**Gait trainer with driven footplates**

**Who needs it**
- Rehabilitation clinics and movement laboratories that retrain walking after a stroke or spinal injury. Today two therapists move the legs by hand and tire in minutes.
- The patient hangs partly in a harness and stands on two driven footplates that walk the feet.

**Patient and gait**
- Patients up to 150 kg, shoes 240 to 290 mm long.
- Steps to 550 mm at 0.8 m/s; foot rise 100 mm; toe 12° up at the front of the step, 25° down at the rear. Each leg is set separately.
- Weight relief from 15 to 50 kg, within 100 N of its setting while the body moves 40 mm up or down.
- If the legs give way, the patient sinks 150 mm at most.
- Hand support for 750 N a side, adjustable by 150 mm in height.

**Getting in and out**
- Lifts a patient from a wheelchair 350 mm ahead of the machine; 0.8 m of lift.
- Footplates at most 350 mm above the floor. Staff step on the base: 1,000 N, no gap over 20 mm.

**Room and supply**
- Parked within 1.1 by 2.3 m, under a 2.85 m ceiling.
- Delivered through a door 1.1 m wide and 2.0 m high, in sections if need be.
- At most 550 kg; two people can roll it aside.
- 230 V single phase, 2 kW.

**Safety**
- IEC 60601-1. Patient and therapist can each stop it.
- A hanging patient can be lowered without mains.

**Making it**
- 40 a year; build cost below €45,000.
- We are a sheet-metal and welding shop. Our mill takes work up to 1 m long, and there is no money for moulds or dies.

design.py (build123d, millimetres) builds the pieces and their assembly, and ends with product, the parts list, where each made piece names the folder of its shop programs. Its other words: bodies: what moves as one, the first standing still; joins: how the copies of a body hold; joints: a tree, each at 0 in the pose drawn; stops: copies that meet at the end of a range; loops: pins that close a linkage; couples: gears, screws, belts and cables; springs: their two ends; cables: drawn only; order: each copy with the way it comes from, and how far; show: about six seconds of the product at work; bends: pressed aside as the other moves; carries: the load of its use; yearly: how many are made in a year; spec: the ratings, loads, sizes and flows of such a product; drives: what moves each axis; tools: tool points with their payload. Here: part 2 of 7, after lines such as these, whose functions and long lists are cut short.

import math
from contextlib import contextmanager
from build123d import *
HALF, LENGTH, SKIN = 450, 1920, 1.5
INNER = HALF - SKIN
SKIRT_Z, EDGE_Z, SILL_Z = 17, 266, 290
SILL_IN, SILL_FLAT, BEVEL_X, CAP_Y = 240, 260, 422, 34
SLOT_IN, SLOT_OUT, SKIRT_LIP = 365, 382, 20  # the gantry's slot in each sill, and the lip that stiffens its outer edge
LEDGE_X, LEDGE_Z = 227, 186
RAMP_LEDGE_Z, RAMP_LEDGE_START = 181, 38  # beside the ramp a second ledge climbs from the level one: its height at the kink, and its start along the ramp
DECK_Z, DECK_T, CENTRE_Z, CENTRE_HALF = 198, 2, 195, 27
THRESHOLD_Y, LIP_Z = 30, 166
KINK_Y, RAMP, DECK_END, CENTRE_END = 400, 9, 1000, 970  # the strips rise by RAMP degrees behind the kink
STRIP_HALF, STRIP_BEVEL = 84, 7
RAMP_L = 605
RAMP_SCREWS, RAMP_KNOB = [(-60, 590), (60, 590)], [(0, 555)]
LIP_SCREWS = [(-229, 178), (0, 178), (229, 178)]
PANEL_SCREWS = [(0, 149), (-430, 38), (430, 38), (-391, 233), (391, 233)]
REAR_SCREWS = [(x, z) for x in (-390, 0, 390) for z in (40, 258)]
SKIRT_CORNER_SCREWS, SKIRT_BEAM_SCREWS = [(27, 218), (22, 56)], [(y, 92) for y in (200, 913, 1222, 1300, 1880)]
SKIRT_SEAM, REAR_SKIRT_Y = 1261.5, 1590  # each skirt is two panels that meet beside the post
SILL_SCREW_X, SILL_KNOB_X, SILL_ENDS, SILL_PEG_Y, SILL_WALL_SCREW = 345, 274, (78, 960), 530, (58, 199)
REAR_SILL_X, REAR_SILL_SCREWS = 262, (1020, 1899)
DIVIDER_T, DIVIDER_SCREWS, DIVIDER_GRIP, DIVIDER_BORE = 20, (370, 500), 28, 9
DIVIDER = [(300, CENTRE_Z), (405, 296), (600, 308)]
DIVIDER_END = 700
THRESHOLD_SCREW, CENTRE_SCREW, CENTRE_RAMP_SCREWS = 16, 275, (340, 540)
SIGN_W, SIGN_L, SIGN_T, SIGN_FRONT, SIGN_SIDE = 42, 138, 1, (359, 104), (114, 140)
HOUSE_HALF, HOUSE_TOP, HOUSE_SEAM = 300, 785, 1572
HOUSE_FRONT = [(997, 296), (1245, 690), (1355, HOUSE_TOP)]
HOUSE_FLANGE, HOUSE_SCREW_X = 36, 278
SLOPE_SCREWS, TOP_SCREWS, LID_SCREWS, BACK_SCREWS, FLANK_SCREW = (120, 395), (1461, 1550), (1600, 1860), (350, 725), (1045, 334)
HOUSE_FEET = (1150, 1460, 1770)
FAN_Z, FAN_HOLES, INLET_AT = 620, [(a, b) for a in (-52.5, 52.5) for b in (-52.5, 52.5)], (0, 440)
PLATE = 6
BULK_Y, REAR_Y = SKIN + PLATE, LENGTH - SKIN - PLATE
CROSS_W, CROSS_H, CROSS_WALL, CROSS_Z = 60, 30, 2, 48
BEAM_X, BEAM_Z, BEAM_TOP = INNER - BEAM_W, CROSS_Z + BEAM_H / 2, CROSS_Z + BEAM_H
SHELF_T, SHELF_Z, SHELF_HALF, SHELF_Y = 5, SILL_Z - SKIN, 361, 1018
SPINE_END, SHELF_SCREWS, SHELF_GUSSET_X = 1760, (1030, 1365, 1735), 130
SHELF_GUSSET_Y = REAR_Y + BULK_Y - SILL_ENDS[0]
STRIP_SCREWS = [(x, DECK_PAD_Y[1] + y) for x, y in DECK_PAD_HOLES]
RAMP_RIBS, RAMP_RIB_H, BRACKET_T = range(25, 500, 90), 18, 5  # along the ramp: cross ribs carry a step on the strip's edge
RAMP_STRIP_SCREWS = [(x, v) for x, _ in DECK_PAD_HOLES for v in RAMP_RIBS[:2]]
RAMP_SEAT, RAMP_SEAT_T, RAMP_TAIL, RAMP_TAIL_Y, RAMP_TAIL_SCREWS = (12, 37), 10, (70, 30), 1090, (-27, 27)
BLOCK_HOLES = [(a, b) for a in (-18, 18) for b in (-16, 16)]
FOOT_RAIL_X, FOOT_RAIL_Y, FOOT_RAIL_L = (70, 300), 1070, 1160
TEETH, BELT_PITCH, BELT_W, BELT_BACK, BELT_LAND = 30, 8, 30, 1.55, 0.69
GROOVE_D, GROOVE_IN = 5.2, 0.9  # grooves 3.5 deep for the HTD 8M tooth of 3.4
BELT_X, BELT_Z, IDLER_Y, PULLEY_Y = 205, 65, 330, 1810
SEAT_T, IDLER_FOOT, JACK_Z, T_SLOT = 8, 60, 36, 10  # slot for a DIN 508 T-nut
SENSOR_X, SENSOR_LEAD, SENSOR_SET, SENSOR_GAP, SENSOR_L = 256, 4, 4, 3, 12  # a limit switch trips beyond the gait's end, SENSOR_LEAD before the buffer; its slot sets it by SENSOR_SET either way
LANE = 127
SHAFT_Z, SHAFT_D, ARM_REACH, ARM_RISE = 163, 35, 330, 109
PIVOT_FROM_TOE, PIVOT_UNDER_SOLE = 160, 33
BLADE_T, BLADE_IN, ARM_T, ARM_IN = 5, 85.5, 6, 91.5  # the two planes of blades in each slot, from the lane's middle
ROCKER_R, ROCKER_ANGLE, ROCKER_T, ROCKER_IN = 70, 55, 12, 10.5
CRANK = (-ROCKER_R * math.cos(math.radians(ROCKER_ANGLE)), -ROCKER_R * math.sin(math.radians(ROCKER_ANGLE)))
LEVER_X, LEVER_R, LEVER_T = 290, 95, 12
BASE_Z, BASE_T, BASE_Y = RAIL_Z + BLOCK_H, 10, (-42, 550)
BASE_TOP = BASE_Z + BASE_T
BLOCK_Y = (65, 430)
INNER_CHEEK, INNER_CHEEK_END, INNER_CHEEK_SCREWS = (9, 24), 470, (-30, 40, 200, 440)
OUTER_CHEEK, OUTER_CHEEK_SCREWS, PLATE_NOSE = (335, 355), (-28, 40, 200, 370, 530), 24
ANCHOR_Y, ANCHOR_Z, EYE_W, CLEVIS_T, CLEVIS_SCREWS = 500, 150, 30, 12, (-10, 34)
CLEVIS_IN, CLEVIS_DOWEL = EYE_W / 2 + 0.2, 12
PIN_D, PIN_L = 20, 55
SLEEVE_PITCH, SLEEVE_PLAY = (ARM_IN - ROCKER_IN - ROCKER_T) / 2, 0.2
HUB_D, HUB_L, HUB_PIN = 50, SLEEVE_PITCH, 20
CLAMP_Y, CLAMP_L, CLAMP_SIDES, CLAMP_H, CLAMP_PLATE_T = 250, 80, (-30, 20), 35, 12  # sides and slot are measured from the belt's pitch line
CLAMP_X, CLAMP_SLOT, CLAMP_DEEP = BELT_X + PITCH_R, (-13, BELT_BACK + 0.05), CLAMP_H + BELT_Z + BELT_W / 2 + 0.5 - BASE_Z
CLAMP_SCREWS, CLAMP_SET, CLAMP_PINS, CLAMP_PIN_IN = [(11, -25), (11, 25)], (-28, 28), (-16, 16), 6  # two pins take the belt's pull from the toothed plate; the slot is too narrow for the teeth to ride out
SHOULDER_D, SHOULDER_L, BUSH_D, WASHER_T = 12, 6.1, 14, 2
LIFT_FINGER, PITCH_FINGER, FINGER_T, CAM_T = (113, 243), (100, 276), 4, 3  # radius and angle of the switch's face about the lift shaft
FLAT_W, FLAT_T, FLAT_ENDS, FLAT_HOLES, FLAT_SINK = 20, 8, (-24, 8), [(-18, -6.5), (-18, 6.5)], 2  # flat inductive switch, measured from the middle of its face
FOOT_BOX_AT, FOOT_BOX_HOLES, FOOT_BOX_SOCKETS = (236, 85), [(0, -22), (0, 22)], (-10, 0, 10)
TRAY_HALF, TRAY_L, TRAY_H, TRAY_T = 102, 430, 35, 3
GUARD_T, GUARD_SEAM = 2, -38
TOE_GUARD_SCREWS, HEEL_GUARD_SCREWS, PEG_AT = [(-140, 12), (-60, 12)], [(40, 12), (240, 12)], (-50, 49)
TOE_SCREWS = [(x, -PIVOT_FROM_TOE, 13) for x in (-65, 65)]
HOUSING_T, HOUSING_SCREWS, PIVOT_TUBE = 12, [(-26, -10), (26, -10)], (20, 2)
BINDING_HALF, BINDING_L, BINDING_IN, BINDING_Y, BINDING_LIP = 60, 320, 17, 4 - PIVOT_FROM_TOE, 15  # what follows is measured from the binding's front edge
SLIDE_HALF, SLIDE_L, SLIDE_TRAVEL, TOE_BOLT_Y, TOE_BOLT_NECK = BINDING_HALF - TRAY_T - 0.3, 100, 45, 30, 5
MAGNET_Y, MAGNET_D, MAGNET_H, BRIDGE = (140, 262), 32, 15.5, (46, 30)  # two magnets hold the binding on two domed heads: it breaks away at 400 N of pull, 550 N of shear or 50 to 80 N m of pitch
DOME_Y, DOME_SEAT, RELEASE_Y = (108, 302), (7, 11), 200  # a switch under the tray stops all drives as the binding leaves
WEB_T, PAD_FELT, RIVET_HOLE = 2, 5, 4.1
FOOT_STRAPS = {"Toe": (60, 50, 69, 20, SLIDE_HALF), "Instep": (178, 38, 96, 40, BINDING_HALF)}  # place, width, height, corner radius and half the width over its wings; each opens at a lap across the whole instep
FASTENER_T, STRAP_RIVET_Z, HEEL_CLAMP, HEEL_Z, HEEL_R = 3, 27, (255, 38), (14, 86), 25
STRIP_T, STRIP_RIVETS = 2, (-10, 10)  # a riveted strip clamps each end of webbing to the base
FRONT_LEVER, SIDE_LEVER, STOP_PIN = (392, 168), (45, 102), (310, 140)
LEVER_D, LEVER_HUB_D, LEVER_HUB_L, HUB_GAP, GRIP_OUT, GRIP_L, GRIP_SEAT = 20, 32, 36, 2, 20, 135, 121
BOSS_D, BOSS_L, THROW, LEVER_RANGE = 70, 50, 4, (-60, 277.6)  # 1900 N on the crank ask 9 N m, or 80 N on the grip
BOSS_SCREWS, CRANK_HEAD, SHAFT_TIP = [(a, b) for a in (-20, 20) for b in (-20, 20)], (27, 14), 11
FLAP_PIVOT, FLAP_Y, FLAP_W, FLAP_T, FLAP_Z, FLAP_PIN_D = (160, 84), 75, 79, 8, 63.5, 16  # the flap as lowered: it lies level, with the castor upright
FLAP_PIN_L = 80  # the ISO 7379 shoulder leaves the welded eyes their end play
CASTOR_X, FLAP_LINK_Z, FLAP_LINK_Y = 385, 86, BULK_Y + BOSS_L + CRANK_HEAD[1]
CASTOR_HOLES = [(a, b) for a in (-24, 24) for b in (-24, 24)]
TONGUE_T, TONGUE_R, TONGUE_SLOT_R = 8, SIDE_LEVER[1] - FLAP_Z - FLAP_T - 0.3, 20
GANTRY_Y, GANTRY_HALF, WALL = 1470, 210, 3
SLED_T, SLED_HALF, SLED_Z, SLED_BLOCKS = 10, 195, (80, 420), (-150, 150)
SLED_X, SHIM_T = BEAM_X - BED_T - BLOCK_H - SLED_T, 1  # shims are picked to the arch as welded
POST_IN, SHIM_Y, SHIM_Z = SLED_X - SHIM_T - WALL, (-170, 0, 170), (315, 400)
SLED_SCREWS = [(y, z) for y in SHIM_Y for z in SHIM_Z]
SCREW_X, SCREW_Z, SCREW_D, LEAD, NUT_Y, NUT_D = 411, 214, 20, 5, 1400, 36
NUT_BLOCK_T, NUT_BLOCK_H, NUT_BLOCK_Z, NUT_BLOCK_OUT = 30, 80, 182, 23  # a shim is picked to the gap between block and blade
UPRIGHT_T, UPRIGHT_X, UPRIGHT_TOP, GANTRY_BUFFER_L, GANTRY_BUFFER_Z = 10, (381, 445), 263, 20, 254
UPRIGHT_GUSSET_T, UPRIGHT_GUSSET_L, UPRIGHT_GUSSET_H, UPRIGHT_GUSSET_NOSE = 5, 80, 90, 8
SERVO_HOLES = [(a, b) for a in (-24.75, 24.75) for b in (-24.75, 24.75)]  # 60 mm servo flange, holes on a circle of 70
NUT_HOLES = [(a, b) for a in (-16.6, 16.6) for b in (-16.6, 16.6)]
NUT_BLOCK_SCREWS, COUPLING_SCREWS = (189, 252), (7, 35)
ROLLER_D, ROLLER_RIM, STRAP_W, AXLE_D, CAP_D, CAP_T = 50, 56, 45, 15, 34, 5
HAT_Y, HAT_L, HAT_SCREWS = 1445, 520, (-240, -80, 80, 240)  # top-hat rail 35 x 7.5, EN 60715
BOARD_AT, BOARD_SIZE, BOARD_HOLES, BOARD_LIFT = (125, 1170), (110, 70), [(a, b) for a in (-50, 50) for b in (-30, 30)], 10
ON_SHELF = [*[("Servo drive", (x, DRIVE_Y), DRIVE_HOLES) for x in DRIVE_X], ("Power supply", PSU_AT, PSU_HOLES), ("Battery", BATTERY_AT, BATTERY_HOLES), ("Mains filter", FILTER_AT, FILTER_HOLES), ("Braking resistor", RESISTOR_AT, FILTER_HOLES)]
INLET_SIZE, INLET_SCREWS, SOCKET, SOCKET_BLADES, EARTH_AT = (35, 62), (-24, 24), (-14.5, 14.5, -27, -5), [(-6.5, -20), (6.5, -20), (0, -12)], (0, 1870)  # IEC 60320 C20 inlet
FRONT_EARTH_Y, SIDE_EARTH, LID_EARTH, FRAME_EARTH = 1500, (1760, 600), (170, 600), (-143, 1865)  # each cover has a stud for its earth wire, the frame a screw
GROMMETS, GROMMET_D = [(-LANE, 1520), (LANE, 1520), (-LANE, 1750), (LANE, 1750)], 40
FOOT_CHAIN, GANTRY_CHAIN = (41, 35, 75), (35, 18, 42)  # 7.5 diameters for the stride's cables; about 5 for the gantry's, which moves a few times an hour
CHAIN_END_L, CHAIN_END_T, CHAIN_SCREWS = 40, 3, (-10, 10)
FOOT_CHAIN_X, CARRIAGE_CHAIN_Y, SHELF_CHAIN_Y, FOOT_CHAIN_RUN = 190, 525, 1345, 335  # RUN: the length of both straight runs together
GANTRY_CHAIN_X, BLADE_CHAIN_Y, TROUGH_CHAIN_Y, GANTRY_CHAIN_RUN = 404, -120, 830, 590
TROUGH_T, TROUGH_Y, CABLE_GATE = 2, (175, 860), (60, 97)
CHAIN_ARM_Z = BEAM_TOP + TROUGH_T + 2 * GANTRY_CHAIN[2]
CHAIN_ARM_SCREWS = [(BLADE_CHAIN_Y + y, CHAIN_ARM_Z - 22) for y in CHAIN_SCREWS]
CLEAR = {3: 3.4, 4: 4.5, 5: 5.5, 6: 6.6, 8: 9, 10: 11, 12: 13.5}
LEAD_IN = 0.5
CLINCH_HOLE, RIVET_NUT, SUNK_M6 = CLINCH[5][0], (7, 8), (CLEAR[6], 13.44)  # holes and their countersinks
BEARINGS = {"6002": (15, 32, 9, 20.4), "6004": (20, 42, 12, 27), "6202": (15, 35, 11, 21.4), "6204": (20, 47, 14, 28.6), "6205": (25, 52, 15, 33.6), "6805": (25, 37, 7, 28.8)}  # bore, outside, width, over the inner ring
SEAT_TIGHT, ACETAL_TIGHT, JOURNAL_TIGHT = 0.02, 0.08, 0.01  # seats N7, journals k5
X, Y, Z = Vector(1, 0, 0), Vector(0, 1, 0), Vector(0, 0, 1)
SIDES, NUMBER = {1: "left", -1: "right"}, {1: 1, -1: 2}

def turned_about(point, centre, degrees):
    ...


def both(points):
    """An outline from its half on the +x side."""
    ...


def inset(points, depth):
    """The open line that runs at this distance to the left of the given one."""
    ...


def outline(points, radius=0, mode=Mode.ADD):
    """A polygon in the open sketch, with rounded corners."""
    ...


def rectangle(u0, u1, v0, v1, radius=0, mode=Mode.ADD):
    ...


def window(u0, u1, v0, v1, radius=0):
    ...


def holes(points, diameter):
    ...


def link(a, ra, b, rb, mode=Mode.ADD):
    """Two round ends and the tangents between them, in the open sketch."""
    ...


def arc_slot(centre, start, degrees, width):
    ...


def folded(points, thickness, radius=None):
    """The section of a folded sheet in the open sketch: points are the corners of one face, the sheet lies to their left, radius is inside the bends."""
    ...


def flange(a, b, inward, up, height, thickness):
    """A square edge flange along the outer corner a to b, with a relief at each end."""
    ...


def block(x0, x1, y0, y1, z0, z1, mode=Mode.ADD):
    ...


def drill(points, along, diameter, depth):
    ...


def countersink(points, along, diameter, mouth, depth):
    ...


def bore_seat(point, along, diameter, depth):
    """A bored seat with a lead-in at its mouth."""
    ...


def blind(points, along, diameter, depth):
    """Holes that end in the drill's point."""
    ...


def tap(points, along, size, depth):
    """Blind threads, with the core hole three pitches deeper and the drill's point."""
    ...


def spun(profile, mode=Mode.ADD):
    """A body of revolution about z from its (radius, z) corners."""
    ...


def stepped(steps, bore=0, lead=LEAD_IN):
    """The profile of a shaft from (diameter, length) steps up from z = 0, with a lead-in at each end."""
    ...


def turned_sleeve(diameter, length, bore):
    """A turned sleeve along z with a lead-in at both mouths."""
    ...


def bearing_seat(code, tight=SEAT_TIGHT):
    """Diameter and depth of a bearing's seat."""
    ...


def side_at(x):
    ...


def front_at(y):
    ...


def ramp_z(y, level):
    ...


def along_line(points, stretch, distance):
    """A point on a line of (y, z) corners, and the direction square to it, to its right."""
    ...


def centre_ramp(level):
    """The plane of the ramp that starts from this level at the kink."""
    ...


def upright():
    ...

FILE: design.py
def make_upright_gusset():
    """Leads the buffer's blow and the screw's thrust into the main beam's outer wall; nut and supports pass inside it."""
    with BuildPart() as gusset:
        with BuildSketch(Plane.YZ):
            outline([(0, 0), (0, UPRIGHT_GUSSET_H), (-UPRIGHT_GUSSET_NOSE, UPRIGHT_GUSSET_H), (-UPRIGHT_GUSSET_L, UPRIGHT_GUSSET_NOSE), (-UPRIGHT_GUSSET_L, 0)])
        extrude(amount=UPRIGHT_GUSSET_T, dir=X)
    return gusset.part


def make_motor_upright():
    with BuildPart() as plate:
        with BuildSketch(Plane.XZ):
            upright()
            holes([(0, 0)], 50.2)
            holes(SERVO_HOLES, 5)
        extrude(amount=UPRIGHT_T / 2, both=True)
    return plate.part


def make_chain_trough():
    half = GANTRY_CHAIN[0] / 2 + 2 * TROUGH_T
    with BuildPart() as trough:
        with BuildSketch(front_at(TROUGH_Y[0])):
            folded([(-half, 20), (-half, 0), (half, 0), (half, 20)], TROUGH_T)
        extrude(amount=TROUGH_Y[1] - TROUGH_Y[0], dir=Y)
        drill([(0, TROUGH_CHAIN_Y + y, 0) for y in CHAIN_SCREWS], Z, CLINCH_HOLE, TROUGH_T)
    return trough.part


def make_shelf():
    with BuildPart() as shelf:
        with BuildSketch():
            rectangle(-SHELF_HALF, SHELF_HALF, SHELF_Y, LENGTH - SKIN)
            rectangle(-CENTRE_HALF, CENTRE_HALF, CENTRE_END + 5, SHELF_Y + 10)
            for s in SIDES:
                rectangle(*sorted((s * (SILL_FLAT + 3), s * SHELF_HALF)), SILL_ENDS[1] - 20, SHELF_Y + 10)
                for way in (1, -1):  # the arms swing up into these
                    window(*sorted((s * (LANE + way * (STRIP_HALF - 10)), s * (LANE + way * (STRIP_HALF + 15)))), SHELF_Y - 10, SHELF_Y + 80, 5)
                window(s * BELT_X - 50, s * BELT_X + 50, PULLEY_Y - 50, PULLEY_Y + 75, 10)
                holes([(s * x, SILL_ENDS[1]) for x in (SILL_KNOB_X, SILL_SCREW_X)] + [(s * SILL_SCREW_X, y) for y in REAR_SILL_SCREWS], 5)
                holes([(s * HOUSE_SCREW_X, y) for y in HOUSE_FEET] + [(s * LANE + x, SHELF_Y + 25) for x in (-45, 45)], 5)
            holes([(0, y) for y in SHELF_SCREWS], CLEAR[4])
            holes([(s * SHELF_GUSSET_X, SHELF_GUSSET_Y) for s in SIDES], CLEAR[5])
            holes([(x + a, y + b) for _, (x, y), pattern in ON_SHELF for a, b in pattern], 4)
            holes([(x, HAT_Y) for x in HAT_SCREWS], 4)
            holes([(BOARD_AT[0] + a, BOARD_AT[1] + b) for a, b in BOARD_HOLES], 3)
            holes([EARTH_AT, *[(s * FOOT_CHAIN_X, SHELF_CHAIN_Y + y) for s in SIDES for y in CHAIN_SCREWS]], 5)
            holes([(s * LANE + x, RAMP_TAIL_Y) for s in SIDES for x in RAMP_TAIL_SCREWS], CLEAR[5])
            holes(GROMMETS, GROMMET_D)
        extrude(amount=SHELF_T)
    return shelf.part


# ================================================================ Covers of the base

def mitre(corner, upper, lower):
    """Trims a sloping flange square to its face, along the line from lower to upper."""
    corner, upper, lower = Vector(corner), Vector(upper), Vector(lower)
    normal = (upper - lower).cross(corner - lower).normalized()
    extrude(Face(Wire.make_polygon([p - normal * 5 for p in (lower, upper, corner)])), amount=10, dir=normal, mode=Mode.SUBTRACT)


def make_front_panel():
    slope = Vector(0, CAP_Y, SILL_Z - EDGE_Z).normalized()
    with BuildPart() as panel:
        with BuildSketch(side_at(-HALF)):
            folded([(CAP_Y, SILL_Z), (0, EDGE_Z), (0, SKIRT_Z)], SKIN)
        extrude(amount=2 * HALF, dir=X)
        block(-SILL_IN, SILL_IN, -1, CAP_Y + 5, DECK_Z - 2 * DECK_T - 1, SILL_Z + 5, Mode.SUBTRACT)
        for s in SIDES:
            foot, tip = Vector(0, 0, EDGE_Z) + slope * 2, Vector(0, CAP_Y, SILL_Z) + slope * 0.1
            block(*sorted((s * (INNER - 2.5), s * (HALF + 1))), -1, CAP_Y + 5, EDGE_Z - 3, SILL_Z + 5, Mode.SUBTRACT)
            mitre(tip + X * s * (INNER - 2.5), tip + X * s * (BEVEL_X - 3), foot + X * s * (INNER - 2.5))
            mitre(tip + X * s * SILL_IN, tip + X * s * SILL_FLAT, foot + X * s * SILL_IN)
            drill([(s * FRONT_LEVER[0], 0, FRONT_LEVER[1])], Y, LEVER_D + 2, SKIN)
            drill([(s * STOP_PIN[0], 0, STOP_PIN[1])], Y, 9, SKIN)
        drill([(x, 0, z) for x, z in LIP_SCREWS + PANEL_SCREWS], Y, CLEAR[5], SKIN)
    return panel.part


def make_rear_panel():
    with BuildPart() as panel:
        with BuildSketch(Plane.XZ):
            outline(both([(HALF, SKIRT_Z), (HALF, EDGE_Z), (BEVEL_X, SILL_Z)]), 2)
            holes(REAR_SCREWS, CLEAR[5])
        extrude(amount=SKIN, dir=Y)
    return panel.part


def skirt_section():
    folded([(HALF, SKIRT_Z), (HALF, EDGE_Z), (BEVEL_X, SILL_Z), (SLOT_OUT, SILL_Z), (SLOT_OUT, SILL_Z - SKIRT_LIP)], SKIN)


def make_rear_skirt():
    with BuildPart() as skirt:
        with BuildSketch(Plane.XZ):
            skirt_section()
        extrude(amount=REAR_SKIRT_Y - SKIRT_SEAM - 0.5, both=True)
        drill([(INNER, y - REAR_SKIRT_Y, z) for y, z in SKIRT_BEAM_SCREWS if y > SKIRT_SEAM], X, CLEAR[5], SKIN)
    return skirt.part


def make_left_skirt():
    start, slope = SKIN + 0.3, Vector(BEVEL_X - HALF, 0, SILL_Z - EDGE_Z).normalized()
    foot, tip = Vector(HALF, 0, EDGE_Z) + slope * 2, Vector(BEVEL_X, 0, SILL_Z) - slope * 2
    with BuildPart() as skirt:
        with BuildSketch(front_at(start)):
            skirt_section()
        extrude(amount=SKIRT_SEAM - start, dir=Y)
        corner = [foot, foot + Y * start, tip + Y * (CAP_Y + 1.5), tip + slope * 60 + Y * (CAP_Y + 1.5), tip + slope * 60]
        extrude(Face(Wire.make_polygon([p - slope.cross(Y) for p in corner])), amount=60, dir=slope.cross(Y), mode=Mode.SUBTRACT)
        drill([(INNER, y, z) for y, z in SKIRT_CORNER_SCREWS + SKIRT_BEAM_SCREWS if y < SKIRT_SEAM], X, CLEAR[5], SKIN)
        drill([(INNER, *SIDE_LEVER)], X, LEVER_D + 1, SKIN)
    return skirt.part


def mirrored(part):
    with BuildPart() as other:
        add(part)
        mirror(about=Plane.YZ, mode=Mode.REPLACE)
    return other.part


def make_right_skirt():
    return mirrored(make_left_skirt())


def make_left_sill_cover():
    knee = SILL_Z - (SILL_FLAT - SILL_IN)
    with BuildPart() as cover:
        with BuildSketch(front_at(BULK_Y + 1)):
            folded([(SLOT_IN, SILL_Z - 12), (SLOT_IN, SILL_Z), (SILL_FLAT, SILL_Z), (SILL_IN, knee), (SILL_IN, LEDGE_Z), (LEDGE_X, LEDGE_Z)], SKIN)
        extrude(amount=DECK_END - BULK_Y - 1, dir=Y)
        with BuildSketch(Plane((SILL_IN, 0, knee), x_dir=X + Z, z_dir=Z - X)):  # mitred to the front panel's cap
            outline([(3, BULK_Y), (24, CAP_Y + 1.5), (40, CAP_Y + 1.5), (40, BULK_Y)])
        extrude(amount=5, both=True, mode=Mode.SUBTRACT)
        block(SILL_FLAT, SLOT_IN + 1, 0, CAP_Y + 1.5, knee, SILL_Z + 1, Mode.SUBTRACT)
        drill([(SILL_IN, *SILL_WALL_SCREW)], X, CLEAR[5], SKIN)
        drill([(x, y, SILL_Z) for x in (SILL_KNOB_X, SILL_SCREW_X) for y in SILL_ENDS], -Z, CLEAR[5], SKIN)
        drill([(SILL_SCREW_X, SILL_PEG_Y, SILL_Z)], -Z, CLEAR[4], SKIN)
    return cover.part


def make_right_sill_cover():
    return mirrored(make_left_sill_cover())


def make_ramp_ledge():
    """Climbs the sill cover's inner wall beside a ramp strip, and leaves the arms the same slot as in the level deck; its cut corner clears the cover's bend."""
    start = RAMP_LEDGE_START
    with BuildPart() as ledge:
        with BuildSketch():
            outline([(LEDGE_X, start), (SILL_IN - 2, start), (SILL_IN, start + 12), (SILL_IN, RAMP_L), (LEDGE_X, RAMP_L)])
        extrude(amount=SKIN / 2, both=True)
    return ledge.part


def make_rear_sill_cover():
    middle = sum(REAR_SILL_SCREWS) / 2
    with BuildPart() as cover:
        with BuildSketch(Plane.XZ):
            folded([(SLOT_IN, SILL_Z - 12), (SLOT_IN, SILL_Z), (REAR_SILL_X, SILL_Z)], SKIN)
        extrude(amount=middle - DECK_END - 1.5, both=True)
        drill([(SILL_SCREW_X, y - middle, SILL_Z) for y in REAR_SILL_SCREWS] + [(HOUSE_SCREW_X, y - middle, SILL_Z) for y in HOUSE_FEET], -Z, 7, SKIN)
    return cover.part


def make_threshold():
    with BuildPart() as angle:
        with BuildSketch(Plane.YZ):
            folded([(THRESHOLD_Y, DECK_Z), (-DECK_T, DECK_Z), (-DECK_T, LIP_Z)], DECK_T)
        extrude(amount=SILL_IN - 1, both=True)
        drill([(x, -DECK_T, z) for x, z in LIP_SCREWS], Y, CLEAR[5], DECK_T)
        drill([(0, THRESHOLD_SCREW, DECK_Z)], -Z, CLEAR[4], DECK_T)
    return angle.part


def strip_section():
    edge = STRIP_HALF - 0.5
    folded([(edge, -STRIP_BEVEL), (edge - STRIP_BEVEL, 0), (STRIP_BEVEL - edge, 0), (-edge, -STRIP_BEVEL)], DECK_T)


def make_deck_strip():
    with BuildPart() as strip:
        with BuildSketch(front_at(THRESHOLD_Y)):
            strip_section()
        extrude(amount=KINK_Y - 1 - THRESHOLD_Y, dir=Y)
        drill([(x, y, 0) for x, y in STRIP_SCREWS], -Z, CLEAR[4], DECK_T)
    return strip.part


def make_ramp_strip():
    with BuildPart() as strip:
        with BuildSketch(front_at(0.5)):
            strip_section()
        extrude(amount=RAMP_L - 0.5, dir=Y)
        drill([(x, y, 0) for x, y in RAMP_SCREWS + RAMP_KNOB], -Z, CLEAR[5], DECK_T)
        drill([(x, v, 0) for x, v in RAMP_STRIP_SCREWS], -Z, CLEAR[4], DECK_T)  # under the footplates
    return strip.part


def make_ramp_bracket():
    level, top = DECK_Z - DECK_T, SHELF_Z + BRACKET_T
    slope, crest = centre_ramp(level), KINK_Y + (top - level) / math.tan(math.radians(RAMP))
    with BuildPart() as bracket:
        with BuildSketch(Plane.YZ):
            folded([(SHELF_Y + 45, top), (crest, top), (crest - 78, ramp_z(crest - 78, level))], BRACKET_T)
        extrude(amount=70, both=True)
        drill([(x, SHELF_Y + 25, top) for x in (-45, 45)], -Z, CLEAR[5], BRACKET_T)
        drill([slope.from_local_coords(p) for p in RAMP_SCREWS + RAMP_KNOB], -slope.z_dir, 5, BRACKET_T)
    return bracket.part


def make_centre_strip():
    with BuildPart() as strip:
        with BuildSketch():
            rectangle(-CENTRE_HALF, CENTRE_HALF, THRESHOLD_Y + 0.5, KINK_Y - 0.5)
            holes([(0, y) for y in (CENTRE_SCREW, DIVIDER_SCREWS[0])], CLEAR[4])
        extrude(amount=DECK_T)
    return strip.part


def make_centre_ramp():
    with BuildPart() as strip:
        with BuildSketch():
            rectangle(-CENTRE_HALF, CENTRE_HALF, 0.5, (CENTRE_END - KINK_Y) / math.cos(math.radians(RAMP)))
            holes([(0, v) for v in (*CENTRE_RAMP_SCREWS, DIVIDER_SCREWS[1] - KINK_Y)], CLEAR[4])
        extrude(amount=DECK_T)
    return strip.part


def make_divider():
    """The fin between the feet."""
    slope = centre_ramp(CENTRE_Z - DECK_T)
    kink, end = slope.from_local_coords((0, 0.3, DECK_T)), slope.from_local_coords((0, DIVIDER_END - KINK_Y, DECK_T))
    seats = [(Vector(0, DIVIDER_SCREWS[0], CENTRE_Z), Z), (slope.from_local_coords((0, DIVIDER_SCREWS[1] - KINK_Y, DECK_T)), slope.z_dir)]
    with BuildPart() as fin:
        with BuildSketch(Plane.YZ):
            outline([(DIVIDER[0][0], CENTRE_Z + 5), *DIVIDER[1:], (end.Y, end.Z + 5), (end.Y, end.Z), (kink.Y, kink.Z), (kink.Y - 0.2, CENTRE_Z), DIVIDER[0]])
        extrude(amount=DIVIDER_T / 2, both=True)
        for seat, up in seats:
            drill([seat], up, CLEAR[4], DIVIDER_GRIP)
            drill([seat + up * DIVIDER_GRIP], up, DIVIDER_BORE, 90)
    return fin.part


def make_arrow_plate():
    with BuildPart() as plate:
        with BuildSketch():
            RectangleRounded(SIGN_W, SIGN_L, 6)
            for way in (1, -1):
                outline([(-13, way * 45), (13, way * 45), (0, way * 62)], 0.5, Mode.SUBTRACT)
        extrude(amount=SIGN_T)
    return plate.part


def make_peg():
    """A stud to lift a cover by, or to hook a strap on."""
    with BuildPart() as peg:
        spun([(0, 0), (4.5, 0), (5, 0.5), (5, 17), (6, 18), (6, 21), (5, 22), (0, 22)])
        tap([(0, 0, 0)], Z, 4, 9)
    return peg.part


# ================================================================ Rear housing

HOUSE_LINE = [(LENGTH, SILL_Z + 0.5), (LENGTH, HOUSE_TOP), *HOUSE_FRONT[::-1]]


def slope_screws():
    """Places on the housing's sloping front, and its outward direction."""
    return [along_line(HOUSE_FRONT, 0, distance)[0] for distance in SLOPE_SCREWS], -along_line(HOUSE_FRONT, 0, 0)[1]


def make_housing_front():
    places, out = slope_screws()
    with BuildPart() as front:
        with BuildSketch(Plane.YZ):
            folded([(HOUSE_SEAM - 0.5, HOUSE_TOP), *HOUSE_FRONT[::-1]], SKIN)
        extrude(amount=HOUSE_HALF, both=True)
        drill([p + X * s * HOUSE_SCREW_X for p in places for s in SIDES], -out, CLEAR[5], SKIN)
        drill([(s * HOUSE_SCREW_X, y, HOUSE_TOP) for y in TOP_SCREWS for s in SIDES], -Z, CLEAR[5], SKIN)
        drill([(0, FRONT_EARTH_Y, HOUSE_TOP)], -Z, 5, SKIN)
        with BuildSketch(Plane((0, *HOUSE_FRONT[0]), x_dir=X, z_dir=out)):  # the arms rise into these notches at the stride's rear end
            with Locations(*[(s * LANE + way * (ARM_IN + ARM_T / 2), 0) for s in SIDES for way in SIDES]):
                RectangleRounded(ARM_T + 6, 32, 3)
        extrude(amount=-SKIN, mode=Mode.SUBTRACT)
    return front.part


def make_housing_lid():
    with BuildPart() as lid:
        with BuildSketch(Plane.YZ):
            folded([*HOUSE_LINE[:2], (HOUSE_SEAM + 0.5, HOUSE_TOP)], SKIN)
        extrude(amount=HOUSE_HALF, both=True)
        drill([(s * HOUSE_SCREW_X, y, HOUSE_TOP) for y in LID_SCREWS for s in SIDES], -Z, CLEAR[5], SKIN)
        with BuildSketch(front_at(LENGTH)):
            with Locations(*[(s * HOUSE_SCREW_X, z) for z in BACK_SCREWS for s in SIDES]):
                Circle(CLEAR[5] / 2)
            with Locations(LID_EARTH):
                Circle(2.5)
            with Locations((0, FAN_Z)):
                with Locations(*FAN_HOLES):
                    Circle(CLEAR[4] / 2)
                with GridLocations(1, 10, 1, 9):
                    SlotOverall(86, 6)
            with Locations((-170, 480), (170, 480)):
                with GridLocations(1, 12, 1, 5):
                    SlotOverall(110, 6)
            with Locations(INLET_AT):  # IEC 60320 C20 inlet with switch
                RectangleRounded(*INLET_SIZE, 1)
                with Locations(*[(x, 0) for x in INLET_SCREWS]):
                    Circle(CLEAR[3] / 2)
        extrude(amount=SKIN, dir=-Y, mode=Mode.SUBTRACT)
    return lid.part


def make_left_housing_side():
    line = inset(HOUSE_LINE, SKIN)
    (y0, z0), (y1, z1) = line[-1], line[-2]
    corners = [(line[0][0], SILL_Z), *line[1:-1], (y0 + (y1 - y0) * (SILL_Z - z0) / (z1 - z0), SILL_Z)]
    edge = [Vector(HOUSE_HALF, y, z) for y, z in corners]
    places, out = slope_screws()
    with BuildPart() as side:
        with BuildSketch(side_at(HOUSE_HALF - SKIN)):
            outline(corners, 2)
        extrude(amount=SKIN)
        for k, (skip_a, skip_b) in {0: (30, 30), 1: (30, 40), 3: (40, 60), 4: (90, 40)}.items():
            a, b = edge[k], edge[(k + 1) % len(edge)]
            way = (b - a).normalized()
            flange(a + way * skip_a, b - way * skip_b, X.cross(way), -X, HOUSE_FLANGE, SKIN)
        drill([p + X * HOUSE_SCREW_X - out * SKIN for p in places], -out, CLINCH_HOLE, SKIN)
        drill([(HOUSE_SCREW_X, y, HOUSE_TOP - SKIN) for y in TOP_SCREWS + LID_SCREWS], -Z, CLINCH_HOLE, SKIN)
        drill([(HOUSE_SCREW_X, LENGTH - SKIN, z) for z in BACK_SCREWS], -Y, CLINCH_HOLE, SKIN)
        drill([(HOUSE_SCREW_X, y, SILL_Z) for y in HOUSE_FEET], Z, CLEAR[5], SKIN)
        drill([(HOUSE_HALF, *SIDE_EARTH)], -X, 5, SKIN)
        drill([(HOUSE_HALF, *FLANK_SCREW)], -X, CLINCH_HOLE, SKIN)
    return side.part


def make_right_housing_side():
    return mirrored(make_left_housing_side())


# ================================================================ Castor levers

def make_lever_boss():
    """Holds a crank shaft in two 6004 bearings; its z runs rearward from the bulkhead."""
    seat, deep = bearing_seat("6004")
    half = [(round(seat) / 2 - 2.5, deep), (seat / 2, deep), (seat / 2, LEAD_IN), (seat / 2 + LEAD_IN, 0), (BOSS_D / 2 - LEAD_IN, 0), (BOSS_D / 2, LEAD_IN)]
    with BuildPart() as boss:
        spun(half + [(r, BOSS_L - z) for r, z in reversed(half)])
        tap([(a, b, 0) for a, b in BOSS_SCREWS], Z, 6, 16)
    return boss.part


def make_crank_shaft():
    """Its z runs rearward from the front end."""
    nose = HUB_GAP + GRIP_OUT + SHAFT_TIP + BULK_Y
    profile = stepped([(LEVER_D - 0.04, nose), (LEVER_D + JOURNAL_TIGHT, BOSS_L), CRANK_HEAD])
    profile[3] = (profile[3][0], nose - 2)  # a lead-in to the journal
    with BuildPart() as shaft:
        spun(profile)
        drill([(-LEVER_D, 0, SHAFT_TIP)], X, 10, 2 * LEVER_D)
        tap([(THROW, 0, nose + BOSS_L + CRANK_HEAD[1])], -Z, 8, 10)
    return shaft.part


def make_lever_hub():
    with BuildPart() as hub:
        spun(stepped([(LEVER_HUB_D, LEVER_HUB_L)], lead=1))
        bore_seat((0, 0, 0), Z, LEVER_D, GRIP_OUT + SHAFT_TIP + 1)
        drill([(LEVER_HUB_D / 2, 0, GRIP_OUT)], -X, 10.5, LEVER_HUB_D / 2)
    return hub.part


def make_flap_boss():
    length = FLAP_Y - FLAP_PIN_L / 2 - 0.1 - BULK_Y
    with BuildPart() as boss:
        spun(stepped([(FLAP_PIN_D, PLATE), (25, length)]))
        tap([(0, 0, PLATE + length)], -Z, 12, 21)
    return boss.part


def make_castor_flap():
    with BuildPart() as flap:
        with BuildSketch(Plane.XY.offset(FLAP_Z)):
            rectangle(FLAP_PIVOT[0] - 20, INNER - PLATE - 1, -FLAP_W / 2, FLAP_W / 2, 3)
            holes([(CASTOR_X + a, b) for a, b in CASTOR_HOLES], 6)
        extrude(amount=FLAP_T)
    return flap.part


def lug_on_flap(height, half, bore):
    foot = FLAP_Z + FLAP_T - height
    with BuildPart() as lug:
        with BuildSketch(Plane.XZ):
            outline(both([(half + 2, foot), (half + 2, 0), (half / 2, half)]), 1)
            holes([(0, 0)], bore)
        extrude(amount=FLAP_T / 2, both=True)
    return lug.part


def make_flap_eye():
    return lug_on_flap(FLAP_PIVOT[1], 15, FLAP_PIN_D)


def make_flap_lug():
    return lug_on_flap(FLAP_LINK_Z, 12, 8)


def make_flap_link():
    ends = [(0, 0), (0, FRONT_LEVER[1] - THROW - FLAP_LINK_Z)]
    with BuildPart() as bar:
        with BuildSketch(Plane.XZ):
            link(ends[0], 13, ends[1], 13)
            holes(ends, BUSH_D)
        extrude(amount=BLADE_T, dir=Y)
    return bar.part


def make_lock_tongue():
    """Swings down over the lowered flap's nose; its slot ends the quarter turn."""
    with BuildPart() as tongue:
        with BuildSketch(Plane.YZ):
            Circle(TONGUE_R)
            outline([(-TONGUE_R, -14), (14, -14), (14, TONGUE_R), (-TONGUE_R, TONGUE_R)], 6, Mode.INTERSECT)
            holes([(0, 0)], LEVER_D)
            arc_slot((0, 0), (0, TONGUE_SLOT_R), 90, 6.2)
        extrude(amount=TONGUE_T)
    return tongue.part


def make_lock_shaft():
    length = TONGUE_T + 0.1 + PLATE + SKIN + HUB_GAP + GRIP_OUT + SHAFT_TIP
    with BuildPart() as shaft:
        spun(stepped([(LEVER_D - 0.05, length)]))
        drill([(-LEVER_D, 0, length - SHAFT_TIP)], X, 10, 2 * LEVER_D)
    return shaft.part


# ================================================================ Foot unit

def make_idler_axle():
    seat = CROSS_Z - CROSS_H + SEAT_T
    foot, ring = 45 - seat, BEARINGS["6204"][2]
    with BuildPart() as axle:
        spun(stepped([(IDLER_FOOT, foot), (26, BELT_Z - ring - 45), (20 + JOURNAL_TIGHT, 2 * ring - 0.2)], bore=CLEAR[8]))
        tap([(0, -IDLER_FOOT / 2, JACK_Z - seat)], Y, 8, 17)
    return axle.part


def make_end_washer():
    with BuildPart() as washer:
        with BuildSketch():
            Circle(13)
            holes([(0, 0)], CLEAR[6])
        extrude(amount=WASHER_T)
    return washer.part

def make_carriage_plate():
    (front, rear), left, right = BASE_Y, INNER_CHEEK[0], OUTER_CHEEK[1]
    with BuildPart() as plate:
        with BuildSketch():
            outline([(left, front), (26, front), (26, PLATE_NOSE), (LANE - 33, PLATE_NOSE), (LANE - 33, 340), (LANE + 33, 340), (LANE + 33, PLATE_NOSE), (SENSOR_X + 12, PLATE_NOSE), (300, front), (right, front),
                     (right, rear), (LANE - 40, rear), (left, INNER_CHEEK_END)], 5)
            window(182, CLAMP_X + CLAMP_SIDES[0], CLAMP_Y - CLAMP_L / 2, CLAMP_Y + CLAMP_L / 2, 6)  # a key reaches the belt clamp through this
            for x0, x1 in ((34, 74), (275, 322)):
                window(x0, x1, 115, 380, 12)
            holes([(x + b, y + a) for x in FOOT_RAIL_X for y in BLOCK_Y for a, b in BLOCK_HOLES], CLEAR[5])
            holes([(sum(INNER_CHEEK) / 2, y) for y in INNER_CHEEK_SCREWS] + [(CLAMP_X + a, CLAMP_Y + b) for a, b in CLAMP_SCREWS], CLEAR[6])
            holes([(sum(OUTER_CHEEK) / 2, y) for y in OUTER_CHEEK_SCREWS], CLEAR[8])
            holes([(x + way * (CLEVIS_IN + CLEVIS_T / 2), ANCHOR_Y + y) for x in (LANE, LEVER_X) for way in (1, -1) for y in CLEVIS_SCREWS], CLEAR[6])
            holes([(x + way * (CLEVIS_IN + CLEVIS_T / 2), ANCHOR_Y + CLEVIS_DOWEL) for x in (LANE, LEVER_X) for way in (1, -1)], 6)
            holes([(FOOT_CHAIN_X, CARRIAGE_CHAIN_Y + y) for y in CHAIN_SCREWS], 5)
            holes([(FOOT_BOX_AT[0] + a, FOOT_BOX_AT[1] + b) for a, b in FOOT_BOX_HOLES], 4)
            holes([(CLAMP_X + CLAMP_SCREWS[0][0], CLAMP_Y)], 6)
        extrude(amount=BASE_T / 2, both=True)
    return plate.part


def make_left_inner_cheek():
    """Its tail leads the pitch cylinder's push, which the bearing takes, into both rail blocks."""
    thick, foot, (seat, deep) = INNER_CHEEK[1] - INNER_CHEEK[0], BASE_TOP - SHAFT_Z, bearing_seat("6004")
    with BuildPart() as cheek:
        with BuildSketch(Plane.YZ):
            outline([(BASE_Y[0], foot), (INNER_CHEEK_END, foot), (INNER_CHEEK_END, foot + 28), (120, foot + 52), (24, 27), (-20, 27), (BASE_Y[0], -10)], 4)
            holes([(0, 0)], round(seat) - 5)
        extrude(amount=thick)
        bore_seat((thick, 0, 0), -X, seat, deep)
        tap([(thick / 2, y, foot) for y in INNER_CHEEK_SCREWS], Z, 6, 13)
    return cheek.part


def make_right_inner_cheek():
    return mirrored(make_left_inner_cheek())


def make_left_outer_cheek():
    thick, foot, (seat, deep) = OUTER_CHEEK[1] - OUTER_CHEEK[0], BASE_TOP - SHAFT_Z, bearing_seat("6205")
    with BuildPart() as cheek:
        with BuildSketch(Plane.YZ):
            outline([(BASE_Y[0], foot), (BASE_Y[1], foot), (BASE_Y[1], foot + 36), (120, foot + 55), (30, 38), (-24, 38), (BASE_Y[0], 15)], 4)
            holes([(0, 0)], round(seat) - 6)
        extrude(amount=thick)
        bore_seat((0, 0, 0), X, seat, deep)
        tap([(thick / 2, y, foot) for y in OUTER_CHEEK_SCREWS], Z, 8, 17)
    return cheek.part


def make_right_outer_cheek():
    return mirrored(make_left_outer_cheek())


def make_clevis_lug():
    foot = BASE_TOP - ANCHOR_Z
    with BuildPart() as lug:
        with BuildSketch(Plane.YZ):
            outline([(-24, foot), (48, foot), (48, foot + 26), (12, 20), (-24, 20)], 5)
            holes([(0, 0)], PIN_D)
        extrude(amount=CLEVIS_T / 2, both=True)
        tap([(0, y, foot) for y in CLEVIS_SCREWS], Z, 6, 13)
        blind([(0, CLEVIS_DOWEL, foot)], Z, 6, 12)
    return lug.part


def make_cylinder_pin():
    with BuildPart() as pin:
        spun(stepped([(25, 3), (PIN_D - 0.04, PIN_L)]))
        tap([(0, 0, PIN_L + 3)], -Z, 6, 13)
    return pin.part


def make_belt_clamp():
    side = CLAMP_SIDES[0]
    with BuildPart() as clamp:
        block(*CLAMP_SIDES, -CLAMP_L / 2, CLAMP_L / 2, -CLAMP_H, 0)
        block(*CLAMP_SLOT, -CLAMP_L, CLAMP_L, -CLAMP_H, CLAMP_DEEP - CLAMP_H, Mode.SUBTRACT)
        tap([(a, b, 0) for a, b in CLAMP_SCREWS], -Z, 6, 13)
        blind([(CLAMP_SCREWS[0][0], 0, 0)], -Z, 6, 12)
        drill([(side, y, BELT_Z - BASE_Z) for y in CLAMP_SET + CLAMP_PINS], X, 6, CLAMP_SLOT[0] - side)
    return clamp.part


def make_clamp_plate():
    """Its grooves take ten teeth of the HTD 8M belt."""
    with BuildPart() as plate:
        block(-CLAMP_PLATE_T, 0, -CLAMP_L / 2, CLAMP_L / 2, -BELT_W / 2, BELT_W / 2)
        drill([(-GROOVE_IN, BELT_PITCH * (k - 4.5), -BELT_W) for k in range(10)], Z, GROOVE_D, 2 * BELT_W)
        blind([(-CLAMP_PLATE_T, y, 0) for y in CLAMP_PINS], X, 6, CLAMP_PIN_IN + 1)
    return plate.part


def make_lift_shaft():
    """Its z runs outward from the inner end."""
    start = INNER_CHEEK[1] - BEARINGS["6004"][2]
    with BuildPart() as shaft:
        spun(stepped([(20 + JOURNAL_TIGHT, 12), (26, 4), (SHAFT_D - 0.04, OUTER_CHEEK[0] - INNER_CHEEK[1] - 8), (31, 4), (25 + JOURNAL_TIGHT, 15)]))
        drill([(-SHAFT_D, 0, LANE - ARM_IN + HUB_PIN - start)], X, 10, 2 * SHAFT_D)
    return shaft.part


def make_arm_blade():
    tip = (-ARM_REACH, ARM_RISE)
    with BuildPart() as blade:
        with BuildSketch(Plane.YZ):
            link((0, 0), 35, tip, 17)
            holes([(0, 0)], SHAFT_D + 0.3)
            holes([tip], AXLE_D)
        extrude(amount=ARM_T / 2, both=True)
    return blade.part


def make_arm_hub():
    with BuildPart() as hub:
        turned_sleeve(HUB_D, HUB_L, SHAFT_D)
        drill([(-HUB_D, 0, HUB_PIN)], X, 10, 2 * HUB_D)
    return hub.part


def make_lift_lever():
    with BuildPart() as lever:
        with BuildSketch(Plane.YZ):
            link((0, 0), 36, (0, LEVER_R), 19)
            holes([(0, 0)], SHAFT_D + 0.1)
            holes([(0, LEVER_R)], PIN_D + 3)
        extrude(amount=LEVER_T / 2, both=True)
    return lever.part


def rocker_outline(mode=Mode.ADD):
    link((0, 0), 26, CRANK, 17, mode)


def make_rocker():
    with BuildPart() as rocker:
        with BuildSketch(Plane.YZ):
            rocker_outline()
            holes([(0, 0)], SHAFT_D + 4)
            holes([CRANK], PIN_D)
        extrude(amount=ROCKER_T / 2, both=True)
        drill([(0, *CRANK)], Vector(0, *CRANK).normalized(), 6, PIN_D)
    return rocker.part


def finger_outline(radius, degrees, root):
    """A strip from its root out to the screws of a flat switch, whose face lies at this radius."""
    place, tip = lambda u, v: turned_about((u, v), (0, 0), degrees), radius + FLAT_HOLES[0][0] + 6
    outline([place(root, -FLAT_W / 2), place(tip, -FLAT_W / 2), place(tip, FLAT_W / 2), place(root, FLAT_W / 2)], 2)
    holes([place(radius + u, v) for u, v in FLAT_HOLES], 3)


def make_lift_finger():
    with BuildPart() as finger:
        with BuildSketch(Plane.YZ):
            finger_outline(*LIFT_FINGER, 23)
        extrude(amount=FINGER_T / 2, both=True)
    return finger.part


def make_pitch_finger():
    with BuildPart() as finger:
        with BuildSketch(Plane.YZ):
            finger_outline(*PITCH_FINGER, 15)
            rocker_outline(Mode.SUBTRACT)
        extrude(amount=FINGER_T / 2, both=True)
    return finger.part


def make_rocker_sleeve():
    """One inboard and two outboard keep the rockers in their place on the lift shaft; its wide mouths clear the blade's weld."""
    length, bore = SLEEVE_PITCH - SLEEVE_PLAY, SHAFT_D + 0.3
    with BuildPart() as sleeve:
        spun(stepped([(HUB_D, length)], bore + 6) + [(bore / 2, length - 3), (bore / 2, 3)])
    return sleeve.part


def make_rocker_axle():
    """Quenched and tempered bar without a step: 340 MPa at the drive's peak, 135 either way in gait."""
    length = 2 * (BLADE_IN + BLADE_T)
    with BuildPart() as axle:
        spun(stepped([(PIN_D - 0.04, length)]))
        tap([(0, 0, 0)], Z, 8, 10)
        tap([(0, 0, length)], -Z, 8, 10)
    return axle.part


def make_pitch_link():
    ends = [(0, 0), (-ARM_REACH, ARM_RISE)]
    with BuildPart() as bar:
        with BuildSketch(Plane.YZ):
            link(ends[0], 14, ends[1], 14)
            holes(ends, BUSH_D)
        extrude(amount=BLADE_T / 2, both=True)
    return bar.part


# ================================================================ Footplate; its pivot is the origin

def make_tray():
    toe, heel, sole = -PIVOT_FROM_TOE, TRAY_L - PIVOT_FROM_TOE, PIVOT_UNDER_SOLE
    with BuildPart() as tray:
        with BuildSketch(front_at(toe + 2.5 * TRAY_T)):
            folded([(TRAY_HALF, sole - TRAY_H), (TRAY_HALF, sole), (-TRAY_HALF, sole), (-TRAY_HALF, sole - TRAY_H)], TRAY_T)
        extrude(amount=TRAY_L - 5 * TRAY_T, dir=Y)
        for y, inward, half in ((toe, 1, TRAY_HALF - 2.5 * TRAY_T), (heel, -1, BLADE_IN)):  # the arms pass beside the heel flange
            with BuildSketch(Plane.YZ):
                folded([(y + inward * 3 * TRAY_T, sole), (y, sole), (y, sole - TRAY_H)][::inward], TRAY_T)
            extrude(amount=half, both=True)
        with BuildSketch(Plane.YZ):
            rectangle(-11, 11, -20, 11, 3)  # the pivot axle and its screws pass here
        extrude(amount=TRAY_HALF, both=True, mode=Mode.SUBTRACT)
        drill([(-TRAY_HALF, y, z) for y, z in TOE_GUARD_SCREWS + HEEL_GUARD_SCREWS], X, 4, 2 * TRAY_HALF)
        drill(TOE_SCREWS, Y, 3, TRAY_T)
        with BuildSketch(Plane.XY.offset(sole)):  # under the binding
            rectangle(-BINDING_IN - 11, BINDING_IN + 11, BINDING_Y + TOE_BOLT_Y - 11, BINDING_Y + TOE_BOLT_Y + SLIDE_TRAVEL + 11, 5)
            for places, diameter in ((MAGNET_Y, MAGNET_D + 0.5), (DOME_Y, CLINCH_HOLE), ([RELEASE_Y], 22)):
                with Locations(*[(0, BINDING_Y + y) for y in places]):
                    Circle(diameter / 2)
        extrude(amount=-TRAY_T, mode=Mode.SUBTRACT)
        drill([(v, BINDING_Y + RELEASE_Y + u, sole) for u, v in FLAT_HOLES], -Z, 3, TRAY_T)
    return tray.part


def make_magnet_bridge():
    (width, length), floor = BRIDGE, -MAGNET_H - TRAY_T
    with BuildPart() as bridge:
        with BuildSketch(Plane.XZ):
            folded([(-width / 2, -TRAY_T), (-width / 2, floor), (width / 2, floor), (width / 2, -TRAY_T)], TRAY_T)
        extrude(amount=length / 2, both=True)
        drill([(0, 0, floor)], Z, CLEAR[6], TRAY_T)
    return bridge.part


def plate_blade(s):
    """Carries the pivot and the link's pin; its fin runs in the slot and keeps fingers from the link."""
    top = PIVOT_UNDER_SOLE - TRAY_T
    with BuildPart() as blade:
        with BuildSketch(Plane.YZ):
            outline([(-72, top), (-72, -4), (-114, -84), (-101, -95), (-30, -76), (30, -26), (95, 14), (95, top)], 3)
            holes([(0, 0)], 24)
            holes([CRANK], 8)
        extrude(amount=BLADE_T / 2, both=True)
        countersink([(s * BLADE_T / 2, y, z) for y, z in HOUSING_SCREWS], X * -s, *SUNK_M6, BLADE_T)
    return blade.part


def make_left_plate_blade():
    return plate_blade(1)


def make_right_plate_blade():
    return plate_blade(-1)


def make_pivot_housing():
    seat, deep = bearing_seat("6002")
    with BuildPart() as housing:
        with BuildSketch(Plane.YZ):
            RectangleRounded(70, 44, 10)
            holes([(0, 0)], round(seat) - 5)
            holes(HOUSING_SCREWS, 6)
        extrude(amount=-HOUSING_T)
        bore_seat((0, 0, 0), -X, seat, deep)
    return housing.part


def make_pivot_axle():
    """Passes through both arm blades and takes the shear; its end screws only clamp blades, collars, bearings and spacer together"""
    length = 2 * (ARM_IN + ARM_T) - 0.6
    with BuildPart() as axle:
        spun(stepped([(AXLE_D - 0.02, length)]))
        tap([(0, 0, 0)], Z, 10, 15)
        tap([(0, 0, length)], -Z, 10, 15)
    return axle.part


def make_pivot_collar():
    with BuildPart() as collar:
        turned_sleeve(PIVOT_TUBE[0], ARM_IN - BLADE_IN, AXLE_D)
    return collar.part


def make_pivot_spacer():
    return round_tube(*PIVOT_TUBE, 2 * (BLADE_IN - BEARINGS["6002"][2]))


def make_toe_guard():
    with BuildPart() as guard:
        with BuildSketch(Plane.YZ):
            outline([(-PIVOT_FROM_TOE, -26), (GUARD_SEAM - 1, -56), (GUARD_SEAM - 1, 58), (GUARD_SEAM - 24, 58), (GUARD_SEAM - 34, 46), (-PIVOT_FROM_TOE, 42)], 3)
            holes([*TOE_GUARD_SCREWS, PEG_AT], CLEAR[4])
        extrude(amount=GUARD_T / 2, both=True)
    return guard.part


def make_heel_guard():
    heel = TRAY_L - PIVOT_FROM_TOE
    with BuildPart() as guard:
        with BuildSketch(Plane.YZ):
            outline([(GUARD_SEAM + 1, -56), (heel, -4), (heel, 44), (GUARD_SEAM + 1, 46)], 3)
            holes(HEEL_GUARD_SCREWS, CLEAR[4])
        extrude(amount=GUARD_T / 2, both=True)
    return guard.part


def winged_channel(half, length, wings):
    """A channel along y; the outline of its flanges has these corners."""
    with BuildSketch(Plane.XZ) as section:
        folded([(-half, 70), (-half, 0), (half, 0), (half, 70)], TRAY_T)
    extrude(section.sketch, amount=length, dir=Y)
    with BuildSketch(Plane.YZ) as flanges:
        outline([(wings[0][0], -20), *wings, (wings[-1][0], -20)], 14)
        rectangle(0, length, -1, BINDING_LIP)
    extrude(flanges.sketch, amount=half, both=True, mode=Mode.INTERSECT)


def make_binding_base():
    """Ferritic, for the magnets; its lips guide the toe slide."""
    neck = TOE_BOLT_NECK / 2 + 0.2
    with BuildPart() as base:
        winged_channel(BINDING_HALF, BINDING_L, [(150, 36), (240, 64), (BINDING_L, 56)])
        drill([(-BINDING_HALF, FOOT_STRAPS["Instep"][0] + k, STRAP_RIVET_Z) for k in STRIP_RIVETS], X, RIVET_HOLE, 2 * BINDING_HALF)
        drill([(-BINDING_HALF, HEEL_CLAMP[0], HEEL_CLAMP[1] + k) for k in STRIP_RIVETS], X, RIVET_HOLE, 2 * BINDING_HALF)
        block(-neck, neck, TOE_BOLT_Y - TOE_BOLT_NECK / 2, TOE_BOLT_Y + SLIDE_TRAVEL + TOE_BOLT_NECK / 2, 0, TRAY_T, Mode.SUBTRACT)
        countersink([(s * BINDING_IN, y, 0) for s in SIDES for y in DOME_Y], Z, *DOME_SEAT, TRAY_T)  # two rows: it serves both sides
    return base.part


def make_toe_slide():
    """Carries the toe strap along the binding."""
    neck = TOE_BOLT_NECK / 2 + 0.2
    with BuildPart() as slide:
        winged_channel(SLIDE_HALF, SLIDE_L, [(0, 39), (55, 45), (SLIDE_L, 28)])
        drill([(-SLIDE_HALF, FOOT_STRAPS["Toe"][0] + k, STRAP_RIVET_Z) for k in STRIP_RIVETS], X, RIVET_HOLE, 2 * SLIDE_HALF)
        block(-neck, neck, TOE_BOLT_Y - neck, TOE_BOLT_Y + neck, 0, TRAY_T, Mode.SUBTRACT)
    return slide.part


def make_toe_adjuster():
    """Welded on the toe slide, it carries the finger grip and spreads the knurled nut's clamp."""
    with BuildPart() as plate:
        with BuildSketch():
            rectangle(-36, 36, -4, 56, 8)
            holes([(0, TOE_BOLT_Y)], CLEAR[5])
        extrude(amount=TRAY_T)
    return plate.part


def make_toe_roll():
    """The ribbed finger grip at the binding's front edge."""
    ribs = [corner for z in (6, 13, 20) for corner in ((6, z), (5, z), (5, z + 2), (6, z + 2))]
    with BuildPart() as roll:
        spun([(0, 0), (5.5, 0), (6, 0.5), *ribs, (6, 27.5), (5.5, 28), (0, 28)])
    return roll.part


def over_the_foot(name, grow, thickness, fixed=0):
    """One layer of a foot strap, whose outside lies this far over the tongue's; it reaches down to its rivets on the side that is fixed."""
    _, width, height, radius, wings = FOOT_STRAPS[name]
    half, free = wings - TRAY_T + grow, height - radius - WEB_T - 1
    ends = {s: STRAP_RIVET_Z - 13 if s == fixed else free for s in SIDES}
    with BuildPart() as layer:
        with BuildSketch(Plane.XZ):
            folded([(half, ends[1]), (half, height + grow), (-half, height + grow), (-half, ends[-1])], thickness, radius + WEB_T + grow - thickness)
        extrude(amount=width / 2, both=True)
        if fixed:
            drill([(0, k, STRAP_RIVET_Z) for k in STRIP_RIVETS], X * fixed, RIVET_HOLE, half)
    return layer.part


def make_toe_tongue():
    return over_the_foot("Toe", 0, WEB_T, 1)


def make_toe_strap():
    return over_the_foot("Toe", FASTENER_T + WEB_T, WEB_T, -1)


def make_instep_tongue():
    return over_the_foot("Instep", 0, WEB_T, 1)


def make_instep_strap():
    return over_the_foot("Instep", FASTENER_T + WEB_T, WEB_T, -1)


def make_instep_pad():
    _, _, height, radius, wings = FOOT_STRAPS["Instep"]
    half, top = wings - TRAY_T - WEB_T, height - WEB_T
    with BuildPart() as pad:
        with BuildSketch(Plane.XZ):
            folded([(half, 46), (half, top), (-half, top), (-half, 46)], PAD_FELT, radius - PAD_FELT)
        extrude(amount=45, both=True)
    return pad.part


def make_pull_patch():
    """The instep strap is torn open by it."""
    with BuildPart() as patch:
        with BuildSketch():
            RectangleRounded(42, 64, 3)
        extrude(amount=WEB_T)
    return patch.part


HEEL_HALF, HEEL_START, HEEL_LAP = BINDING_HALF - TRAY_T, HEEL_CLAMP[0] - 18, BINDING_L - 40


def round_the_heel(corners, thickness, radii, fixed=0):
    """One layer behind the heel; it has rivets on the side that is fixed."""
    y, z = HEEL_CLAMP
    with BuildPart() as layer:
        with BuildSketch(Plane.XY.offset(HEEL_Z[0])):
            folded(corners, thickness, radii)
        extrude(amount=HEEL_Z[1] - HEEL_Z[0], dir=Z)
        if fixed:
            drill([(0, y, z + k) for k in STRIP_RIVETS], X * fixed, RIVET_HOLE, HEEL_HALF)
    return layer.part


def make_heel_cup():
    half, back = (size - WEB_T - FASTENER_T for size in (HEEL_HALF, BINDING_L))
    return round_the_heel([(HEEL_HALF, HEEL_START), (HEEL_HALF, HEEL_LAP - 14), (half, HEEL_LAP), (half, back), (-half, back), (-half, HEEL_LAP)], WEB_T, [5, 5, HEEL_R, HEEL_R], 1)


def make_heel_fastener():
    return round_the_heel([(20, BINDING_L - WEB_T), (WEB_T - HEEL_HALF, BINDING_L - WEB_T), (WEB_T - HEEL_HALF, HEEL_LAP)], FASTENER_T, HEEL_R + WEB_T)


def make_heel_strap():
    """Drawn tighter by its tab, it brings the heel forward by up to 45."""
    return round_the_heel([(42, BINDING_L + 26), (28, BINDING_L), (-HEEL_HALF, BINDING_L), (-HEEL_HALF, HEEL_START)], WEB_T, [5, HEEL_R + WEB_T + FASTENER_T], -1)


def make_clamp_strip():
    with BuildPart() as strip:
        with BuildSketch():
            RectangleRounded(38, 14, 4)
            holes([(k, 0) for k in STRIP_RIVETS], RIVET_HOLE)
        extrude(amount=STRIP_T)
    return strip.part


# ================================================================ Gantry; y is measured from the posts' middle unless a piece belongs to the mast above its foot

def make_post_blade():
    with BuildPart() as blade:
        with BuildSketch(Plane.YZ):
            rectangle(-SLED_HALF, SLED_HALF, *SLED_Z, 8)
            window(-110, 110, 330, 385, 12)
            window(-45, 115, 165, 255, 12)
            window(-105, 105, 0, 125, 12)
            window(*CABLE_GATE, 245, 340)  # the cables pass the sill's slot in here
            holes(CHAIN_ARM_SCREWS, 5)
            holes([(y + a, BEAM_Z + b) for y in SLED_BLOCKS for a, b in BLOCK_HOLES], CLEAR[5])
            holes(SLED_SCREWS, 8)
            holes([(NUT_Y - GANTRY_Y, z) for z in NUT_BLOCK_SCREWS], CLEAR[8])
        extrude(amount=SLED_T / 2, both=True)
    return blade.part


def make_post_shim():
    with BuildPart() as shim:
        with BuildSketch(Plane.YZ):
            rectangle(-18, 18, SHIM_Z[0] - 18, SHIM_Z[1] + 18, 3)
            holes([(0, z) for z in SHIM_Z], CLEAR[8])
        extrude(amount=SHIM_T / 2, both=True)
    return shim.part


def make_chain_arm():
    root = SLED_X + SLED_T
    with BuildPart() as angle:
        with BuildSketch(front_at(BLADE_CHAIN_Y)):
            folded([(GANTRY_CHAIN_X + GANTRY_CHAIN[0] / 2, CHAIN_ARM_Z), (root, CHAIN_ARM_Z), (root, CHAIN_ARM_Z - 32)], WALL)
        extrude(amount=CHAIN_END_L / 2, both=True)
        drill([(root, y, z) for y, z in CHAIN_ARM_SCREWS], X, CLEAR[5], WALL)
        drill([(GANTRY_CHAIN_X, BLADE_CHAIN_Y + y, CHAIN_ARM_Z) for y in CHAIN_SCREWS], -Z, CLINCH_HOLE, WALL)
    return angle.part


def make_nut_block():
    root = SLED_X + SLED_T + SHIM_T - SCREW_X
    with BuildPart() as holder:
        with BuildSketch(Plane.XZ):
            rectangle(root, NUT_BLOCK_OUT, NUT_BLOCK_Z - SCREW_Z, NUT_BLOCK_Z + NUT_BLOCK_H - SCREW_Z)
            holes(NUT_HOLES, 5)
        extrude(amount=NUT_BLOCK_T / 2, both=True)
        bore_seat((0, -NUT_BLOCK_T / 2, 0), Y, NUT_D, NUT_BLOCK_T)
        tap([(root, 0, z - SCREW_Z) for z in NUT_BLOCK_SCREWS], X, 8, 11)
    return holder.part


def make_nut_shim():
    with BuildPart() as shim:
        with BuildSketch(Plane.YZ):
            rectangle(-NUT_BLOCK_T / 2, NUT_BLOCK_T / 2, NUT_BLOCK_Z, NUT_BLOCK_Z + NUT_BLOCK_H, 3)
            holes([(0, z) for z in NUT_BLOCK_SCREWS], CLEAR[8])
        extrude(amount=SHIM_T / 2, both=True)
    return shim.part
